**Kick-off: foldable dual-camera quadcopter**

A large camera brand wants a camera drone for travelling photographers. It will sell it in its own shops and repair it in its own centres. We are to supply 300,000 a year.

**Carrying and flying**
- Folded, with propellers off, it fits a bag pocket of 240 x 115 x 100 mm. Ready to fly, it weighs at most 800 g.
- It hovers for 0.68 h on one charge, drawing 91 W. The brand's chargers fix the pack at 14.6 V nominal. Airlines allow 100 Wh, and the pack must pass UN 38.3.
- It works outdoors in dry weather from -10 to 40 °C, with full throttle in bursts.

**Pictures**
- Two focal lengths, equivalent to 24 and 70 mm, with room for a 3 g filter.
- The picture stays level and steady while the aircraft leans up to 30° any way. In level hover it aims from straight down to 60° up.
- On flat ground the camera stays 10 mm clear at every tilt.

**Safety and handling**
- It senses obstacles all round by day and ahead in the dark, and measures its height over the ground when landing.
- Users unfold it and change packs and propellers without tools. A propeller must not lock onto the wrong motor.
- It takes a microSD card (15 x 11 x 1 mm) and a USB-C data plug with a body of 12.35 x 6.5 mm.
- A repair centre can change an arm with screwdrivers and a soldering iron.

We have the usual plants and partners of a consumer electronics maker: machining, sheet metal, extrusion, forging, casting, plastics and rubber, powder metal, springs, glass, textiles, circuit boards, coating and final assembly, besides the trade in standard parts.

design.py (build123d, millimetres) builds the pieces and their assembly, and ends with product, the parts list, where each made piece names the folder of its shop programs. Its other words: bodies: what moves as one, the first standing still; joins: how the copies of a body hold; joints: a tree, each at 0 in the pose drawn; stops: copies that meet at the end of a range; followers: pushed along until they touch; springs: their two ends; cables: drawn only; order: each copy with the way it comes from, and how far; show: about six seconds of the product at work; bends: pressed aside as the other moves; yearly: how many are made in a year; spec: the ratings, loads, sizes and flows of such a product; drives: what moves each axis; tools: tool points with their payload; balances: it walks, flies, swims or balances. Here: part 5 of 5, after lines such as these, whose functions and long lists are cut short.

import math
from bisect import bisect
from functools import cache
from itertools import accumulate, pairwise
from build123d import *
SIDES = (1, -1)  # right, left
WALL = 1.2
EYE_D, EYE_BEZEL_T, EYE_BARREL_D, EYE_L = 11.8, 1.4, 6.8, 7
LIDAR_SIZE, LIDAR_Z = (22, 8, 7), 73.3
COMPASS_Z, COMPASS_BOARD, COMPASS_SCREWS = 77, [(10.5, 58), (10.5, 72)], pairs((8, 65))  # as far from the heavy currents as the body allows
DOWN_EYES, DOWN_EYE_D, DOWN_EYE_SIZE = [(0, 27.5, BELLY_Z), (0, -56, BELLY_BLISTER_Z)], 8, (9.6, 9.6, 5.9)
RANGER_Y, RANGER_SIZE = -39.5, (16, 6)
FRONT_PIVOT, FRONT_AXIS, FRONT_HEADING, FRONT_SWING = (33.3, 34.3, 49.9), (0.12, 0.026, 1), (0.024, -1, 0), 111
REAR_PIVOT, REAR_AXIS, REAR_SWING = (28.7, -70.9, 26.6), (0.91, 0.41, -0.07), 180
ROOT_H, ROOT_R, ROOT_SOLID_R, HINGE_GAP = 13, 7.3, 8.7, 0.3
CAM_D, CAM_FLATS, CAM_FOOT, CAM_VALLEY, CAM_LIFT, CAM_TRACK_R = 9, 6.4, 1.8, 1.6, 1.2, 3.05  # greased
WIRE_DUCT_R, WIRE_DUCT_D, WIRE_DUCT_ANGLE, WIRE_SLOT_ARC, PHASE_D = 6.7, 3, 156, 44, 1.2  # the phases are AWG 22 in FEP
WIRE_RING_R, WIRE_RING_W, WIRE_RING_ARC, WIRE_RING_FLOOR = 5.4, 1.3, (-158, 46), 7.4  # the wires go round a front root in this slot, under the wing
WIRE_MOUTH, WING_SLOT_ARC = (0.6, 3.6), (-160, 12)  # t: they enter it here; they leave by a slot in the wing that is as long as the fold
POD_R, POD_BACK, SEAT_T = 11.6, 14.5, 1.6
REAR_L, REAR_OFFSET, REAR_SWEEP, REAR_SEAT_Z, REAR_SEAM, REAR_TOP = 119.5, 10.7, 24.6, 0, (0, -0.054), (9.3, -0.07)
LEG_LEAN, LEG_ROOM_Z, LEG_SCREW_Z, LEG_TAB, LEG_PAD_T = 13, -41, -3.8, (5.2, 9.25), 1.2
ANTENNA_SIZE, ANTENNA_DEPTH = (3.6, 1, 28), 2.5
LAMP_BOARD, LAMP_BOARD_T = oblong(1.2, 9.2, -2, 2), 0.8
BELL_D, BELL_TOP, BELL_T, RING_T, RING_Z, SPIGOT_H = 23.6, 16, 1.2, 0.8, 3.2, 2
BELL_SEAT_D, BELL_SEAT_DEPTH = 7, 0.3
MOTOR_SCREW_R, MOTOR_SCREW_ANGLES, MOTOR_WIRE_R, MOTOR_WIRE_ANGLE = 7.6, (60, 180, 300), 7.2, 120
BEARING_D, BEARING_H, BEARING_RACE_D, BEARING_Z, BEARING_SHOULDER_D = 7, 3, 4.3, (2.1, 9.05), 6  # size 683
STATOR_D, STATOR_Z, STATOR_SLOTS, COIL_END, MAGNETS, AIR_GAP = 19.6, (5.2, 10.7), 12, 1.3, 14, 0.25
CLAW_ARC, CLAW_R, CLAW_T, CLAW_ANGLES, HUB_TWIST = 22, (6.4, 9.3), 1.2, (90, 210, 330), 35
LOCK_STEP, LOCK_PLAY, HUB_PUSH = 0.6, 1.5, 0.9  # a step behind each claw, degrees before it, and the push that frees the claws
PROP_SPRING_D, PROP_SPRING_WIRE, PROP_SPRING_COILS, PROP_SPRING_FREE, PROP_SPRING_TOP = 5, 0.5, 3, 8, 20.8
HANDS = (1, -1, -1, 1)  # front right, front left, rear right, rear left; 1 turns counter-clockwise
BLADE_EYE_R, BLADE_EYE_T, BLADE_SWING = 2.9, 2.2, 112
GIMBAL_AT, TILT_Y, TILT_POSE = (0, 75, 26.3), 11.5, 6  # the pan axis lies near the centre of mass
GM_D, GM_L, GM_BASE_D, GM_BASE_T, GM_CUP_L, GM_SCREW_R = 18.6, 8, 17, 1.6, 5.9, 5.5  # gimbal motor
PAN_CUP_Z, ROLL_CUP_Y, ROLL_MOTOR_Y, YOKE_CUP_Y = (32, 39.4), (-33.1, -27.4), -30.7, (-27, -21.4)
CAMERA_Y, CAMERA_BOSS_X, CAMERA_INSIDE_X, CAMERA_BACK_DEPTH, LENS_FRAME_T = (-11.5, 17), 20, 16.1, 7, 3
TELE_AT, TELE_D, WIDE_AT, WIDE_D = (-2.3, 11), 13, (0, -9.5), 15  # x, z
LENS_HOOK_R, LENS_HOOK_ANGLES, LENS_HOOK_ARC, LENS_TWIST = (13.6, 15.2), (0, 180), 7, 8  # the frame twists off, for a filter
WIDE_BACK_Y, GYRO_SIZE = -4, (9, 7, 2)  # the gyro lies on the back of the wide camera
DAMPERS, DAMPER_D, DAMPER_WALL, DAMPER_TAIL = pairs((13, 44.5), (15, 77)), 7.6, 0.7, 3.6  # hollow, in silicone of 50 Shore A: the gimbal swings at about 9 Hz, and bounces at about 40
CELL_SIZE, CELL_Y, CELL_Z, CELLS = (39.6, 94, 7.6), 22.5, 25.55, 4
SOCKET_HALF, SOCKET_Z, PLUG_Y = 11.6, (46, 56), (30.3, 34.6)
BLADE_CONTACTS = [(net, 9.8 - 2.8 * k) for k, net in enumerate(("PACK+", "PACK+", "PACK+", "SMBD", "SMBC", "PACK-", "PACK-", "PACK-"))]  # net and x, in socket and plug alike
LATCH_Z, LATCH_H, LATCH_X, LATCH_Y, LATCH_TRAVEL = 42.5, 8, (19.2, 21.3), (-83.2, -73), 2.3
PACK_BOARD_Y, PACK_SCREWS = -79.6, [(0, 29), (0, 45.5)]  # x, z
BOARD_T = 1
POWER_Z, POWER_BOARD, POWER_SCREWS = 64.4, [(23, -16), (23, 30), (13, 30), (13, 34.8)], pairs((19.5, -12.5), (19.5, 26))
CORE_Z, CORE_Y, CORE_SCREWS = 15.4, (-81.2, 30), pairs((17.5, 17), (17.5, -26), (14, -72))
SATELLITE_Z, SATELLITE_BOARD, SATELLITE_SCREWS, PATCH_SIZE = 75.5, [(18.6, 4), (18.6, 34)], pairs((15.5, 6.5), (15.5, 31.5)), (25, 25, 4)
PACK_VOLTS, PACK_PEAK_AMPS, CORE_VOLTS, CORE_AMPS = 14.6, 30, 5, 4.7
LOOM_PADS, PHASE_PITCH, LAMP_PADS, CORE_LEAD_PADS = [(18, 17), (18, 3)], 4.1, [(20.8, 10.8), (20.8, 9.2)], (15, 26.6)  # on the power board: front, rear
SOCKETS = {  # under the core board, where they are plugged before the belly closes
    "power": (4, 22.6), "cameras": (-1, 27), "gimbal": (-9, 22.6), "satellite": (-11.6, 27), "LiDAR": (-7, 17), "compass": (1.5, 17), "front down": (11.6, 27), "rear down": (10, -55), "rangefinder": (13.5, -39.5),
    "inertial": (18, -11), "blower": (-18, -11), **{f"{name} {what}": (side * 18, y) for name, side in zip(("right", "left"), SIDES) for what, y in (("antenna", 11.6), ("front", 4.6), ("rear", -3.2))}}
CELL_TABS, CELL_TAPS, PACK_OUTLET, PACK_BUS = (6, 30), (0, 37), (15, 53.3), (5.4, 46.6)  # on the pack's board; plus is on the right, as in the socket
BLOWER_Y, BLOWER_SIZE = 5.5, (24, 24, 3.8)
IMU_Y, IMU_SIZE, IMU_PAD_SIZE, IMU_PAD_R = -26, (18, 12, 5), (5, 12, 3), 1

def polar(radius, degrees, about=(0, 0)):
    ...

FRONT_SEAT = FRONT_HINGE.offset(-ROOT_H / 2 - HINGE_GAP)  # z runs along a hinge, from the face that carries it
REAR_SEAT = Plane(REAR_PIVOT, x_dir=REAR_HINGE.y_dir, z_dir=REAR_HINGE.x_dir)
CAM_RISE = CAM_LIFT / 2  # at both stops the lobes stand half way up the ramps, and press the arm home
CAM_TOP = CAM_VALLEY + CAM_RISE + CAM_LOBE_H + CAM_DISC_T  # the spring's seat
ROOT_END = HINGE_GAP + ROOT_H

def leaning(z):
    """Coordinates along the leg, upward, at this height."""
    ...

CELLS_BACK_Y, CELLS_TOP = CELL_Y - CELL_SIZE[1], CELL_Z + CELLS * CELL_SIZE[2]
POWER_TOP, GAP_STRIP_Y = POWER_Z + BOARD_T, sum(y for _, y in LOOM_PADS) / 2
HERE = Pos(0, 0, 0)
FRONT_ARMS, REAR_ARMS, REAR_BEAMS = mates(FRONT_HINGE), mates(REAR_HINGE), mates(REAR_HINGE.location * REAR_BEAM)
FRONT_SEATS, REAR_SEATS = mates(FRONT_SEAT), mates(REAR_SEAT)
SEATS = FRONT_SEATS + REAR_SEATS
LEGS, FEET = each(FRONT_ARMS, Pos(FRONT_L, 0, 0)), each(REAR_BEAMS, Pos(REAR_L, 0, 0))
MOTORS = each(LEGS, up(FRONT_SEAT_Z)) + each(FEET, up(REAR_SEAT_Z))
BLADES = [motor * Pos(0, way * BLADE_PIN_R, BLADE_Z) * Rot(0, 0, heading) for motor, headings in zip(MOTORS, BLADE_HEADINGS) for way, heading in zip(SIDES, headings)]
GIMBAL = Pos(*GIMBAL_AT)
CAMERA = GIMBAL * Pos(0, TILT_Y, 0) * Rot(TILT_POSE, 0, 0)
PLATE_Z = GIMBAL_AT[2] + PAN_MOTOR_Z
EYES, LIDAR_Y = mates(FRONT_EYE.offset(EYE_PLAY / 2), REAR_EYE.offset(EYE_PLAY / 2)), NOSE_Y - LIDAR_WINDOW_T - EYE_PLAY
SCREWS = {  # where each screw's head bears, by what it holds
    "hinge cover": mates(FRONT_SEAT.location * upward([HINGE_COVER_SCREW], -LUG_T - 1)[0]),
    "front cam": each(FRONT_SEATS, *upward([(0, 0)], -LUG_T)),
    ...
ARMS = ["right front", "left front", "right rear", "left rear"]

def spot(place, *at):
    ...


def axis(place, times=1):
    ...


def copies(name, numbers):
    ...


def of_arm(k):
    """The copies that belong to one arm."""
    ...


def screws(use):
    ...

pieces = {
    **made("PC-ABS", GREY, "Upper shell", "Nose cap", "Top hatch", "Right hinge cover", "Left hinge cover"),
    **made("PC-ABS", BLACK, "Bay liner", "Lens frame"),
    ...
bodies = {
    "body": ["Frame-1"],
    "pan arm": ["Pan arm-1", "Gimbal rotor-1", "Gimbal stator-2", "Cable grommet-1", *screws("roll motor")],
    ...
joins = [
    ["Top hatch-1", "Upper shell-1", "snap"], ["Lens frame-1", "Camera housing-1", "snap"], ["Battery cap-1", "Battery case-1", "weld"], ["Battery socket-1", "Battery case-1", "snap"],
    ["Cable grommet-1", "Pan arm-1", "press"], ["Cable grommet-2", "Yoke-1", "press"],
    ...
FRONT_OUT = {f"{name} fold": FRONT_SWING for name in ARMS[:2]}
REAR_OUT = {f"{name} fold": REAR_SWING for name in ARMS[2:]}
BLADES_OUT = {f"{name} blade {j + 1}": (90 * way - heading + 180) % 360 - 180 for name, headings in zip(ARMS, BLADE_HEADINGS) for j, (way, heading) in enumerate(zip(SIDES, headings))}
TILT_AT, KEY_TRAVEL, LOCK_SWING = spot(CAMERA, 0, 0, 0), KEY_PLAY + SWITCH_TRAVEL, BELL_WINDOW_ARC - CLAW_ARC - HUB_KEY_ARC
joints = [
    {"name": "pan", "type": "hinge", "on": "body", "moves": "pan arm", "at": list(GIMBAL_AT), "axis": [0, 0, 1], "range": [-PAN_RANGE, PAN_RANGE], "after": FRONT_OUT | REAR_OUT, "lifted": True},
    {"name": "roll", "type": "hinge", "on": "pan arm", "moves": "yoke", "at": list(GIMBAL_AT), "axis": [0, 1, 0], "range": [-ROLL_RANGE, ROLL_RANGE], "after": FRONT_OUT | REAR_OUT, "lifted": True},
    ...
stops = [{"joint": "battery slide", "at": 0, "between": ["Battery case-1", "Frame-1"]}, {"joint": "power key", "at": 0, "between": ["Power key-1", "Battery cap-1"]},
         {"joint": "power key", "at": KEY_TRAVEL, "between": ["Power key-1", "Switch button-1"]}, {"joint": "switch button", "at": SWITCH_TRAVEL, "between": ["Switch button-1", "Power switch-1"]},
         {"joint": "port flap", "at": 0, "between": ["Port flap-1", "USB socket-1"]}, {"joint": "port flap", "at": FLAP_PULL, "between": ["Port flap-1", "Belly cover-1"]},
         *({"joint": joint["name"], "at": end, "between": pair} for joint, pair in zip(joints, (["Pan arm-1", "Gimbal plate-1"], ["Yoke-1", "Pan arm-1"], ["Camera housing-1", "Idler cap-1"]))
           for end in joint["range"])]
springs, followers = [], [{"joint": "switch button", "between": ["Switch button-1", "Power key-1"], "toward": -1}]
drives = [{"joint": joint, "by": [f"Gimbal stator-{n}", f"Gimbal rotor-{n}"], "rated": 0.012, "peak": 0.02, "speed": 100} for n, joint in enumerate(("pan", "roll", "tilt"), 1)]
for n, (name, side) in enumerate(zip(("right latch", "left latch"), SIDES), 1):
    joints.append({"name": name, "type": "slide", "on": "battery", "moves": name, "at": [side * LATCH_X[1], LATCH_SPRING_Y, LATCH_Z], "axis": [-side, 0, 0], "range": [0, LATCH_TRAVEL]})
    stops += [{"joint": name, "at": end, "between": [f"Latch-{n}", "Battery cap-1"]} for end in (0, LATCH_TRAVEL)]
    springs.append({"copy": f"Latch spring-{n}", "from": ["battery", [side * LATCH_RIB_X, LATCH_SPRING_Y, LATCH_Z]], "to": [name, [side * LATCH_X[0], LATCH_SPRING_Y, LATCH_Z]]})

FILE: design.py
for k, (name, seat, motor, hand) in enumerate(zip(ARMS, SEATS, MOTORS, HANDS)):
    part, front, side = of_arm(k), k < 2, SIDES[k % 2]
    arm, cam, rotor, propeller, fold, lock = (f"{name} {what}" for what in ("arm", "cam", "rotor", "propeller", "fold", "twist lock"))
    swing = FRONT_SWING if front else REAR_SWING
    ends = [[part["arm"], "Frame-1"]] * 2 if front else [[part["leg"], f"{name.split()[0].title()} hinge cover-1"], [part["arm"], part["Fixed cam"]]]
    bodies |= {
        arm: [*(part[what] for what in ("arm", "cover", "leg", "pad", "lens", "spring", "Lamp board", "Motor base", "Stator", "Stator windings")),
              *part["antenna"], *part["Bearing outer ring"], *part["motor screws"], *part["leg screws"]],
        cam: [part["Sliding cam"]],
        rotor: [*(part[what] for what in ("Bell", "Magnet ring", "Motor shaft", "Retainer", "Preload washer")), *part["Bearing inner ring"]],
        propeller: [part["Hub"], part["Hub strap"], part["Propeller spring"], *part["Blade pin"]]}
    # The cover is welded by ultrasound; stator and magnet ring are bonded with a high-temperature epoxy
    joins += [[part["cover"], part["arm"], "weld"], [part["Lamp board"], part["arm"], "glue"], [part["Stator"], part["Motor base"], "glue"], [part["Magnet ring"], part["Bell"], "glue"],
              *([small, part["leg"], "glue"] for small in (part["pad"], part["lens"], *part["antenna"])),
              *([ring, part["Motor base"], "press"] for ring in part["Bearing outer ring"]),
              *([part["Motor shaft"], hub, "press"] for hub in (part["Bell"], part["Retainer"])),
              [part["Propeller spring"], part["Hub"], "press"], *([pin, part["Hub strap"], "stake"] for pin in part["Blade pin"])]
    blades_out = {blade: angle for blade, angle in BLADES_OUT.items() if blade.startswith(name)}
    joints += [
        {"name": fold, "type": "hinge", "on": "body", "moves": arm, "at": spot(seat, 0, 0, 0), "axis": axis(seat, side if front else -side), "range": [0, swing], "lifted": True,
         "holds_by": [part["Sliding cam"], part["Fixed cam"]], **({} if front else {"after": FRONT_OUT})},
        {"name": cam, "type": "slide", "on": arm, "moves": cam, "at": spot(seat, 0, 0, CAM_TOP), "axis": axis(seat), "range": [0, CAM_LIFT - CAM_RISE]},
        {"name": rotor, "type": "hinge", "on": arm, "moves": rotor, "at": spot(motor, 0, 0, BEARING_Z[1]), "axis": axis(motor, hand), "after": FRONT_OUT | REAR_OUT | blades_out},
        {"name": lock, "type": "turn-slide", "on": rotor, "moves": propeller, "at": spot(motor, 0, 0, BELL_TOP), "axis": axis(motor, hand),
         "range": {"slide": sorted((0, -hand * HUB_PUSH)), "turn": [0, LOCK_SWING]}, "after": FRONT_OUT | REAR_OUT | {f"{lock}.slide": -hand * HUB_PUSH},
         "holds_by": [part["Hub"], part["Bell"]], "lifted": True}]
    for j, blade in enumerate(blades_out):
        bodies[blade] = [part["Blade"][j]]
        joints.append({"name": blade, "type": "hinge", "on": propeller, "moves": blade, "at": spot(BLADES[2 * k + j], 0, 0, 0), "axis": axis(motor), "holds_by": "load", "lifted": True,
                       "range": [blades_out[blade] - BLADE_SWING, blades_out[blade] + BLADE_SWING], "after": FRONT_OUT | REAR_OUT | {other: blades_out[other] for other in blades_out if other != blade}})
    stops += [*({"joint": fold, "at": end, "between": pair} for end, pair in zip((0, swing), ends)),
              *({"joint": f"{lock}.turn", "at": end, "between": [part["Hub"], part["Bell"]]} for end in (0, LOCK_SWING)),
              {"joint": f"{lock}.slide", "at": -hand * HUB_PUSH, "between": [part["Hub"], part["Bell"]]}]
    followers.append({"joint": cam, "between": [part["Sliding cam"], part["Fixed cam"]], "toward": -1})
    springs += [{"copy": part["spring"], "from": [cam, spot(seat, 0, 0, CAM_TOP)], "to": [arm, spot(seat, 0, 0, ROOT_END - WALL)]},
                {"copy": part["Propeller spring"], "from": [rotor, spot(motor, 0, 0, BELL_TOP - BELL_SEAT_DEPTH)], "to": [propeller, spot(motor, 0, 0, PROP_SPRING_TOP)]}]
    drives.append({"joint": rotor, "by": [part["Stator"], part["Magnet ring"]], "rated": 0.04, "peak": 0.085, "speed": 8400 * 6})


def put(what, way=None, travel=40, **how):
    return {"put": [what] if isinstance(what, str) else list(what), **({"from": list(way), "travel": travel} if way else {}), **how}


def group(name, *steps):
    return {"group": name, "steps": list(steps)}


def drive(use, chosen=None):
    """Steps that put screws in: one for each way from which they come."""
    ways = {}
    for copy, place in zip(screws(use), SCREWS[use]):
        if chosen is None or copy in chosen:
            ways.setdefault(tuple(axis(place)), []).append(copy)
    return [put(same, way, 12) for way, same in ways.items()]


UP, DOWN, FORE, AFT, RIGHT, LEFT = (0, 0, 1), (0, 0, -1), (0, 1, 0), (0, -1, 0), (1, 0, 0), (-1, 0, 0)


def arm_steps(k):
    """An arm is built aside with its motor, and goes onto its fixed cam."""
    part, name, front = of_arm(k), ARMS[k], k < 2
    top, under, out, back = axis(MOTORS[k]), axis(MOTORS[k], -1), axis(SEATS[k]), axis(SEATS[k], -1)
    along = LEGS[k] * leaning(LEG_ROOM_Z).location if front else MOTORS[k]
    lower, upper = zip(part["Bearing outer ring"], part["Bearing inner ring"])
    steps = [
        group(f"{name} rotor", put(part["Bell"]), put(part["Magnet ring"], under, 20), put(part["Motor shaft"], under, 30)),
        group(f"{name} motor", put(part["Motor base"]), put(lower, under, 10), put(upper, top, 10), put([part["Stator"], part["Stator windings"]], top, 15),
              put(part["Preload washer"], top, 5), put(f"@{name} rotor", top, 25), put(part["Retainer"], under, 5)),
        group(f"{name} leg", put(part["leg"]), put(part["lens"], top, 12), *(put(strip, axis(along), 45) for strip in part["antenna"])),
        group(f"{name} arm", put(part["arm"]), put(f"@{name} motor", top, 10), *drive("motor", part["motor screws"]), put(part["Lamp board"], under, 15), put(f"@{name} leg", axis(along, -1), 15),
              *drive("leg" if front else "foot", part["leg screws"]), put(part["pad"], axis(along, -1), 8), put(part["cover"], under, 15),
              put(part["spring"], back, 20), put(part["Sliding cam"], back, 15), *[put(part["Fixed cam"], back, 20)] * front)]
    if front:  # it comes from the side with its fixed cam, whose foot then drops into the lug's slot
        return [*steps, put(f"@{name} arm", path=[axis(SEATS[k], CAM_FOOT + 0.4), [40 * SIDES[k], 0, 0]]), *drive("front cam", part["cam screw"]), put(part["washer"], out, 10),
                put(f"{name.split()[0].title()} hinge cover-1", DOWN, 15)]
    return [*steps, put(part["Fixed cam"], out, 25), *drive("rear cam", part["cam screw"]), put(f"@{name} arm", out, 40), put(part["washer"], out, 10), *drive("rear post", part["post screw"])]


def propeller_steps(k):
    """A propeller is pushed down against its spring before it is turned"""
    part, name, top, under = of_arm(k), ARMS[k], axis(MOTORS[k]), axis(MOTORS[k], -1)
    return [group(f"{name} propeller", put(part["Hub"]), *(put(blade, top, 20) for blade in part["Blade"][::SIDES[k % 2]]), put(part["Hub strap"], top, 10),
                  put(part["Blade pin"], under, 10), put(part["Propeller spring"], under, 12)),
            put(f"@{name} propeller", top, 15, turn={"at": spot(MOTORS[k], 0, 0, 0), "axis": axis(MOTORS[k], HANDS[k]), "angle": HUB_TWIST})]


LOOK, BEHIND = (axis(CAMERA * Rot(-90, 0, 0), way) for way in SIDES)
aircraft = group(
    "aircraft", put("Frame-1"), put("Bay liner-1", UP, 60), *drive("liner"),
    *arm_steps(0), *arm_steps(1), *drive("hinge cover"), *arm_steps(2), *arm_steps(3),
    group("power", put("Power board-1"), put("Battery plug-1", DOWN, 10)),
    group("deck", put("Deck-1"), put("@power", path=[[0, 0, 3], [0, 6, 0], [0, 0, 30]]), group("power sink", put("Power sink-1"), put("Gap strip-1", DOWN, 10)), put("@power sink", UP, 15),
          *drive("power sink"), put(copies("Inertial pad", 2), UP, 15), put("Inertial module-1", UP, 15)),
    put("@deck", UP), *drive("deck"), *drive("front post"),
    group("lens frame", put("Lens frame-1"), put(["Tele glass-1", "Wide glass-1"], BEHIND, 10)),
    group("camera", put("Camera housing-1"), put("Wide camera-1", BEHIND), put("Camera gyro-1", BEHIND, 20), put("Tele camera-1", BEHIND), *drive("camera side"), put("Camera back-1", BEHIND, 10), *drive("camera back"),
          put("@lens frame", LOOK, 10, turn={"at": TILT_AT, "axis": LOOK, "angle": LENS_TWIST}), put(["Idler outer ring-1", "Idler inner ring-1"], LEFT, 10)),
    group("pan arm", put("Pan arm-1"), put("Cable grommet-1", AFT, 5), put(["Gimbal stator-1", "Gimbal rotor-1"], UP, 15), put(["Gimbal stator-2", "Gimbal rotor-2"], FORE, 15), *drive("roll motor"),
          put("Gimbal plate-1", UP, 10), *drive("pan motor")),
    group("gimbal", put("Yoke-1"), put("Cable grommet-2", FORE, 5), put("@camera", FORE), put(["Gimbal stator-3", "Gimbal rotor-3"], RIGHT, 15), put("Motor cap-1", RIGHT, 10), put("Idler cap-1", LEFT, 15),
          put("@pan arm", AFT, 60), put(copies("Damper", len(DAMPERS)), UP, 10)),
    put("@gimbal", DOWN, 80),  # the dampers are drawn up by their tails, before the shell covers them
    group("shell", put("Upper shell-1"), group("satellite", put("Satellite board-1"), put("Patch antenna-1", UP, 10)), put("@satellite", DOWN, 25), *drive("satellite board"),
          put("Compass board-1", DOWN, 25), *drive("compass board"), put("Rear bracket-1", DOWN, 15), *drive("rear bracket"), *(put(f"Corner camera-{k + 1}", axis(EYES[k]), 15) for k in (2, 3))),
    put("@shell", UP), *drive("shell"), *drive("roof"),
    group("nose", put("Nose cap-1"), put("LiDAR window-1", FORE, 10), group("front bracket", put("Front bracket-1"), put("LiDAR-1", DOWN, 15)), put("@front bracket", DOWN, 20), *drive("front bracket"),
          *(put(f"Corner camera-{k + 1}", axis(EYES[k]), 15) for k in (0, 1))),
    put("@nose", FORE), *drive("nose"), put("Top hatch-1", UP, 15),
    # The flexes now hang through the floor. They are folded round the core board's edges, and plugged in from below
    group("core", put("Core board-1"), put(["Processor-1", "USB socket-1", "Card socket-1"], DOWN, 10), put(copies("Shield can", 2), UP, 10)), put("@core", DOWN, 25), *drive("core board"),
    group("cooler", put("Heat sink-1"), put(["Blower-1", *copies("Down camera", 2), "Rangefinder-1"], DOWN, 10), put("Gap pad-1", UP, 10)), put("@cooler", DOWN, 25), *drive("heat sink"),
    put("Port flap-1", AFT, 10), put("Belly cover-1", DOWN, 25), *drive("belly"))
order = [
    aircraft, group("cells", put("Cell-1"), *(put(cell, UP, 10) for cell in copies("Cell", CELLS)[1:]), put(copies("Cell foam", 2), DOWN, 10), put(copies("Cell foam", (3, 4)), UP, 10),
                    put("Socket pad-1", FORE, 10), put("Battery socket-1", FORE, 10), put("Cell holder-1", AFT, 10)),
    group("pack board", put("Pack board-1"), put(["Power switch-1", "Switch button-1", "Thermistor-1"], AFT, 10), put(copies("Key pad", 2), AFT, 10)),
    group("cap", put("Battery cap-1"), put(["Light pipe-1", "Power key-1"], FORE, 15),
          *(step for n, inward in ((1, LEFT), (2, RIGHT)) for step in (group(f"latch {n}", put(f"Latch-{n}"), put(f"Latch spring-{n}", inward, 10)), put(f"@latch {n}", FORE, 15))),
          put("@pack board", FORE, 15), *drive("pack board")),
    group("battery", put("@cells"), put("@cap", AFT, 15), put("Battery case-1", FORE, 115)),  # tabs and straps are welded before the case goes over them
    put("@battery"), put("@aircraft", FORE, 125, aside={f"Latch-{n}": [-side * LATCH_TRAVEL, 0, 0] for n, side in enumerate(SIDES, 1)}),
    *(step for k in range(len(ARMS)) for step in propeller_steps(k))]


def on(body, place, *points):
    return [[body, spot(place, *point)] for point in points]


def lead(d, finish, *through):
    return [{"d": d, "finish": finish, "through": list(through)}]


def mirrored(points):
    return [[body.replace("right", "left"), [-x, y, z]] for body, (x, y, z) in points]


def left_too(cable):
    """A cable on the right, and its twin on the left."""
    return [*cable, *({**one, "through": mirrored(one["through"])} for one in cable)]


def inside(*points):
    return on("body", HERE, *points)


def in_battery(*points):
    return on("battery", HERE, *points)


def from_stator(body, motor, k):
    """A phase wire goes down through the motor's seat."""
    wire = polar(PHASE_D * 0.58, 120 * k + 240, polar(MOTOR_WIRE_R, MOTOR_WIRE_ANGLE))
    return on(body, motor, (*wire, STATOR_Z[0] - COIL_END), (*wire, 1), (*wire, -SEAT_T - 0.5))


def through_front_hinge(t, z, w, leave):
    """Along the beam, round the root, and up through the wing into a loop; unfolding brings the wire nearer to its pad.
    t and z: its lane in the beam; w: its height in the ring; leave: the angle at which it rises."""
    mouth, level, top = sum(WIRE_MOUTH) / 2, w - ROOT_H / 2 - HINGE_GAP, ROOT_END + 0.2
    ring = [(*polar(WIRE_RING_R, 14 + (leave - 4) * k / 8), w) for k in range(9)]
    wing, loop = (FRONT_SEAT.from_local_coords((*polar(WIRE_RING_R, leave), high)) for high in (top + 2.2, top + 6))
    return [*on("right front arm", FRONT_ARMS[0], (108, t - 0.8, z), (95, t, z), (50, t + 0.9, z), (26, t + 0.9, z + 1), (12, mouth, min(level, 4.6)), (6.2, mouth, min(level, 4.8))),
            *on("right front arm", FRONT_SEATS[0], *ring, (*polar(WIRE_RING_R, leave), min(w + 1, top - 0.2)), (*polar(WIRE_RING_R, leave), top)), *inside(wing, (wing.X, wing.Y, loop.Z))]


def through_rear_hinge(t, out, along, w):
    """Along the beam in two waves, which the fold draws on; round the ring in the barrel, and through the boss.
    t: its lane in the beam; out and along: its place across the boss's duct; w: its height in the ring."""
    r, turn, slot = WIRE_DUCT_R + out, math.degrees(along / WIRE_DUCT_R), math.degrees((t - 0.4) / WIRE_DUCT_R)
    ring = [(*polar(WIRE_DUCT_R + 0.05, a), w) for a in (147 + slot, 131 + turn, 115 + turn, 99 + turn)]
    duct = REAR_SEAT.from_local_coords((*polar(r, 90 + turn), 0))
    waves = [(103, 2.4), (90, 2.4), (68, 2.4), (62, 2), (55, -3.4), (50, -3.4), (43, 2), (37, 2), (30, -4.6), (24, -4.6), (16, 2)]
    return [*on("right rear arm", REAR_BEAMS[0], *((s, t, z + REAR_SEAM[1] * s) for s, z in waves)),
            *on("right rear arm", REAR_SEATS[0], *((*polar(WIRE_DUCT_R + 0.05, WIRE_DUCT_ANGLE + slot), high) for high in (12.6, w + 1)), *ring, (*polar(r, 90 + turn), w - 1)),
            *inside(duct, (duct.X - 5, duct.Y, duct.Z))]


def to_pad(x, y, high):
    return inside((x + 4.6, y, high), (x + 1.4, y, high), (x, y, high - 1.4), (x, y, POWER_TOP))


def plugged(name):
    x, y = SOCKETS[name]
    return inside((x, y, CORE_Z - 1), (x, y, CORE_Z))


def down_to_core(x, name):
    """Behind the battery's plug, through the floor and round the core board's front edge."""
    return [*inside((x, 35.7, 67), (x, 35.7, 45), (x, 35, 27), (x, 33.4, 21), (x, 33.4, 16), (x, 31.6, 14.3), (x, 29.4, 14.2)), *plugged(name)]


def side_to_core(side, x, name):
    """Through the deck, beside the battery, through the floor and round the core board's edge."""
    y = SOCKETS[name][1]
    return [*inside(*((side * u, *rest) for u, *rest in ((x + 1.4, 6.3, 64), (x + 1.4, 6.3, 59), (x, 6.3, 23), (x, 6.3, 17), (x - 0.6, (6.3 + y) / 2, 13.4), (20.6, y, 13.2)))), *plugged(name)]


def over_roof(x, name):
    return [*inside((x, 42.6, 76), (x, 39.4, 77), (x, 36.3, 75.6), (x, 35.7, 72)), *down_to_core(x, name)]


def out_of_gimbal(side, lane, name):
    """Along the yoke's inner face, through the hollow roll motor, along the pan arm to near its axis, and in a loop to the bay's roof."""
    bow = [(side * x, y, 0) for x, y in ((20.9, 1), (20.9, -5), (20.6, -9.6), (17.4, -14.8), (13.6, -18.4), (9, -18.9), (3, -18.7), (1.2, -18.7))]
    arm = [(-30, 0), (-33.2, 0.2), (-34.1, 1.4), (-34.2, 3.4), (-34, 12), (-33.4, 22.5), (-32.4, 25.6), (-25.4, 34.6), (-22.4, 36.4), (-15, 36.5)]
    return [*on("yoke", GIMBAL, *bow, (lane, -19.4, 0), (lane, -22.5, 0)), *on("pan arm", GIMBAL, *((lane, y, z) for y, z in arm)),
            *inside((2 * lane, 61.8, 64.2), (3 * lane, 59.6, 65.6), (4 * lane, 52, 65), (4 * lane, 45, 62), (4 * lane, 42, 65), (4 * lane, 43.4, 73)), *over_roof(4 * lane, name)]


def over_cells(x, y, z, high, end):
    """From the pack's board over a corner of the holder, along the middle of the top cell, and down onto the socket."""
    side, level = math.copysign(1, x), CELLS_TOP + high
    return in_battery((x, PACK_BOARD_Y, z), (x, y, z), (side * 11, y + 1.6, CELLS_TOP - 1.4), (side * 11, CELLS_BACK_Y - 2, level), (side * 11, CELLS_BACK_Y, level), (0, CELLS_BACK_Y + 10, level),
                      (0, CELL_Y - 8, level), (end, CELL_Y + 1, level + 0.2), (end, CELL_Y + 3, SOCKET_Z[1]))


SLEEVE, FLEX = "black rubber", "#b8741a plastic"
LAMP_PAD, (FRONT_PADS, REAR_PADS) = (3, 0, -SEAT_T - LAMP_BOARD_T), ([(x, y + PHASE_PITCH * k) for k in (-1, 0, 1)] for x, y in LOOM_PADS)
REAR_LANES = [(-1.25, 0, -0.8, 7.4), (0, 0.5, 0.3, 6.2), (1.25, -0.45, 0.5, 5), (2.2, 0.5, 1, 4)]  # three phases, and the lamp's pair

# Rails
#   pack, 14.6 V, 6 A in hover and 30 A at the peak: cells, pack board with fuse, switch and thermistor, two insulated straps 10 x 0.3 laid on each other, blade socket and plug, power board
#   rotors, 14.6 V, 7.5 A peak each: a three-phase bridge on the power board, and three wires to each stator; sensorless, no brake
#   lamps, 5 V, 20 mA each: a pair from the power board along each arm
#   core, 5 V, 4.7 A at the most: a flex from the power board's converter, with the rotors' bus and the pack's SMBus; it feeds cameras, sensors, blower, receiver and the gimbal's drivers
#   gimbal, 5 V, 0.5 A peak each: one branched flex with the phases and the Hall sensors of all three motors; the gyro shares the cameras' bundle
#   stop: the power key opens the pack's switch, which cuts every drive
# Flexes and bundles have many cores, and are taped to the walls along their way. The boards leave out charging through the USB socket
cables = [
    *(one for k, (x, y) in enumerate(FRONT_PADS) for one in left_too(lead(
        PHASE_D, SLEEVE, *from_stator("right front arm", MOTORS[0], k), *on("right front arm", FRONT_ARMS[0], (120, 3.6 + 1.2 * k, -2.6), (114, 1 + 1.25 * k, -3.9)),
        *through_front_hinge(1.6 + 1.25 * k, -3.9, 8.1 + 1.22 * (2 - k), -123 - 14 * k), *inside((28.4 - 1.3 * k, 32 + k, 67.4 + 0.4 * k), (26.6 - 1.3 * k, y + 3, 68.6)), *to_pad(x, y, 68.6)))),
    *left_too(lead(0.7, SLEEVE, *on("right front arm", MOTORS[0], LAMP_PAD, (0, -0.5, -3.8), (-8, 0, -4.2)), *through_front_hinge(2.2, -2.6, 11.55, -112),
                   *inside((29, 30, 66), (27.8, 15, 67), (24, LAMP_PADS[0][1] + 0.2, 67), (21.4, LAMP_PADS[0][1], 66.6), (*LAMP_PADS[0], POWER_TOP)))),
    *(one for name, flip in (("right", list), ("left", mirrored)) for one in lead(0.7, "grey rubber", *flip([
        *on("right front arm", LEGS[0] * leaning(LEG_ROOM_Z).location, (0, 0, ANTENNA_SIZE[2] - ANTENNA_DEPTH), (-0.6, 0, 30)), *on("right front arm", FRONT_ARMS[0], (120, 0, -7), (115.5, 1, -2.6)),
        *through_front_hinge(3.4, -2.6, 12.3, -104), *inside((28, 29, 65.6), (26, 21, 65), (25.4, 17.6, 62), (24.7, 17, 47), (24.7, 17, 22), (23.6, 16, 14), (21, 12.4, 13))]), *plugged(f"{name} antenna"))),
    *(one for k, (x, y) in enumerate(REAR_PADS) for one in left_too(lead(
        PHASE_D, SLEEVE, *from_stator("right rear arm", MOTORS[2], k), *on("right rear arm", MOTORS[2], (-7, 3.4 + 1.2 * k, -4), (-12, 1.25 * k, -3.8)), *through_rear_hinge(*REAR_LANES[k]),
        *inside((20.4 + 1.25 * k, -66, 18.2), (20.4 + 1.25 * k, -24, 18.2), (22 + 1.1 * k, -3, 18.2), (24.4, 1.1 + 1.25 * k, 19), (24.4, 1.4 + 1.25 * k, 23), (25.8, 2.4 + 1.25 * k, 59), (25.8, 2.4 + 1.25 * k, 66)),
        *to_pad(x, y, 68.6)))),
    *left_too(lead(0.7, SLEEVE, *on("right rear arm", MOTORS[2], LAMP_PAD, (0, 0.5, -3.8), (-10, 2.6, -3.6)), *through_rear_hinge(*REAR_LANES[3]),
                   *inside((21, -67, 19.5), (21, -24, 19.5), (22, -2, 19.5), (23, 1.6, 19.8), (23.2, 2, 23), (24.3, 2.6, 59), (24.3, 3, 64), (23.8, 7.6, 66.8), (21.4, LAMP_PADS[1][1], 66.6), (*LAMP_PADS[1], POWER_TOP)))),
    *lead(0.5, SLEEVE, *on("camera", CAMERA, (-11, 0, 0), (-14, 0, 0)), *on("yoke", GIMBAL * Pos(0, TILT_Y, 0), (-17, 0, 0), (-20.6, -0.6, 0), (-22.4, -3.6, 0), (-21.6, -7, 0)), *out_of_gimbal(-1, -0.4, "cameras")),
    *lead(0.5, SLEEVE, *on("camera", CAMERA, (TELE_AT[0] - 7.5, -3, 6), (-12.4, -2, 4), (-13, -0.6, 1), (-14, 0, 0))),
    *lead(0.3, FLEX, *on("camera", CAMERA, (-GYRO_SIZE[0] / 2, WIDE_BACK_Y - 1, WIDE_AT[1]), (-11.6, WIDE_BACK_Y - 1, -6), (-13, -1, -1), (-14, 0, 0))),
    *lead(0.2, FLEX, *on("yoke", GIMBAL * Pos(0, TILT_Y, 0), (24.4, -GM_BASE_D / 2, 0), (24, -9.95, 0), (21, -9.95, 0)), *out_of_gimbal(1, 0.4, "gimbal")),
    *lead(0.2, FLEX, *on("pan arm", GIMBAL, (0, ROLL_MOTOR_Y, 1.6), (0, -31.1, 1.3), (0, -31.3, 0.8), (0, -33.3, 0.8), (0.4, -33.8, 1.6), (0.4, -34.1, 4), (0.4, -34, 12))),
    *lead(0.2, FLEX, *inside((0, GIMBAL_AT[1] - 2.2, PLATE_Z), (0, GIMBAL_AT[1] - 2.4, PLATE_Z + 2.6), (0, 66, PLATE_Z + 3), (0, 46, PLATE_Z + 3), (0, 44, 73)), *over_roof(0, "gimbal")),
    *lead(0.4, FLEX, *inside((*CORE_LEAD_PADS, POWER_Z), (15.4, 28.6, 62.8), (15.4, 31.6, 62), (15.4, 32.6, 56), (14, 32.6, 42), (6, 32.6, 30), (5, 32.4, 21), (5, 32, 15.6), (5, 30, 14.4)),
          *plugged("power")),
    *lead(0.3, FLEX, *inside((-3.6, 33, SATELLITE_Z), (-3.6, 34.4, 73.6), (-4.4, 35.6, 71)), *down_to_core(-4.4, "satellite")),
    *lead(0.3, FLEX, *inside((-3, LIDAR_Y - LIDAR_SIZE[1], 75.6), (-3, 50, 75.6)), *over_roof(-3, "LiDAR")),
    *lead(0.3, FLEX, *inside((0, COMPASS_BOARD[0][1] + 1, COMPASS_Z + BOARD_T), (0, 56, COMPASS_Z + 2), (3, 50, 76)), *over_roof(3, "compass")),
    *(one for name, side, flip in (("right", 1, list), ("left", -1, mirrored)) for one in [
        *lead(0.3, FLEX, *flip([*on("body", EYES[0], (0, 0, 1 - EYE_L), (0, 0.6, -EYE_L - 0.6)), *inside((25, 69.6, 74.6), (26, 66, 75.8), (26, 56, 76), (26, 38, 75), (28.6, 22, 70), (28, 9, 66))]),
              *side_to_core(side, 24.6, f"{name} front")),
        *lead(0.3, FLEX, *flip([*on("body", EYES[2], (0, 0, 1 - EYE_L), (0, 0, -EYE_L - 1)), *inside((22, -66, 65), (21, -50, 64), (21.6, -30, 64), (25, -16, 64), (27.4, -2, 64), (27.4, 5.6, 65))]),
              *side_to_core(side, 23.8, f"{name} rear"))]),
    *lead(0.3, FLEX, *inside((IMU_SIZE[0] / 2, IMU_Y, 66), (14, IMU_Y + 2, 65.4), (19, -20, 63.8), (23.4, -16, 63.2), (23.5, -2, 63), (23.5, 5, 64)), *side_to_core(1, 23, "inertial")),
    *(one for name, (_, y, z) in zip(("front down", "rear down"), DOWN_EYES)
      for one in lead(0.3, FLEX, *inside((DOWN_EYE_SIZE[0] / 2, y, z + 5), (8, y, 8.8), (13, y, 9.6), (13, y, 13)), *plugged(name))),
    *lead(0.3, FLEX, *inside((RANGER_SIZE[0] / 2 + 1, RANGER_Y, 10), (13, RANGER_Y, 8.8), (16.4, RANGER_Y, 10), (16, RANGER_Y, 13.4)), *plugged("rangefinder")),
    *lead(0.6, "red rubber", *inside((-BLOWER_SIZE[0] / 2, BLOWER_Y - 8, 10.5), (-16, -5, 10.2), (-18, -9, 11.4)), *plugged("blower")),

    *lead(0.3, "copper", *over_cells(PACK_OUTLET[0], -77, PACK_OUTLET[1], 0.2, BLADE_CONTACTS[1][1])),
    *lead(0.3, "copper", *over_cells(-PACK_OUTLET[0], -77, PACK_OUTLET[1], 0.6, BLADE_CONTACTS[-2][1])),
    *lead(0.2, FLEX, *over_cells(PACK_BUS[0], -78, PACK_BUS[1], 0.95, 0)),
    *(one for side, z in zip(SIDES, (CELLS_TOP - CELL_SIZE[2] / 2, CELL_Z + CELL_SIZE[2] / 2))
      for one in lead(0.4, "copper", *in_battery((side * 4, CELLS_BACK_Y, z), (side * 4, CELLS_BACK_Y - 3, z), (side * CELL_TABS[0], -76, CELL_TABS[1]), (side * CELL_TABS[0], PACK_BOARD_Y, CELL_TABS[1])))),
    *lead(0.3, FLEX, *in_battery((0, CELLS_BACK_Y, CELL_Z + 1.5 * CELL_SIZE[2]), (CELL_TAPS[0], PACK_BOARD_Y, CELL_TAPS[1])))]

SPIN = {f"{name} rotor": 2160 for name in ARMS}
product = {
    "name": "Folding dual-camera quadcopter", "yearly": 300000, "balances": True,
    "pieces": pieces, "bodies": bodies, "joins": joins, "joints": joints, "stops": stops, "followers": followers, "springs": springs, "bends": [[foam, "Power key-1"] for foam in copies("Key pad", 2)],
    "drives": drives, "cables": cables, "order": order,
    "tools": [{"on": "Lens frame-1", "at": spot(CAMERA, 0, CAMERA_Y[1] + LENS_FRAME_T, 0), "payload_kg": 0.003}],  # a lens filter
    "spec": {"grams": 724, "volts": PACK_VOLTS, "watts": 91, "run_hours": 0.68},
    "show": [{"move": FRONT_OUT, "seconds": 1}, {"move": REAR_OUT, "seconds": 1}, {"move": BLADES_OUT, "seconds": 0.5},
             *({"move": {joint: turns * (k + 1) / 3 for joint, turns in SPIN.items()} | dict(zip(("pan", "roll", "tilt"), aim)), "seconds": 1.2, "steady": True}
               for k, aim in enumerate([(20, 0, -90), (-20, 25, -20), (0, -25, 25)]))]}
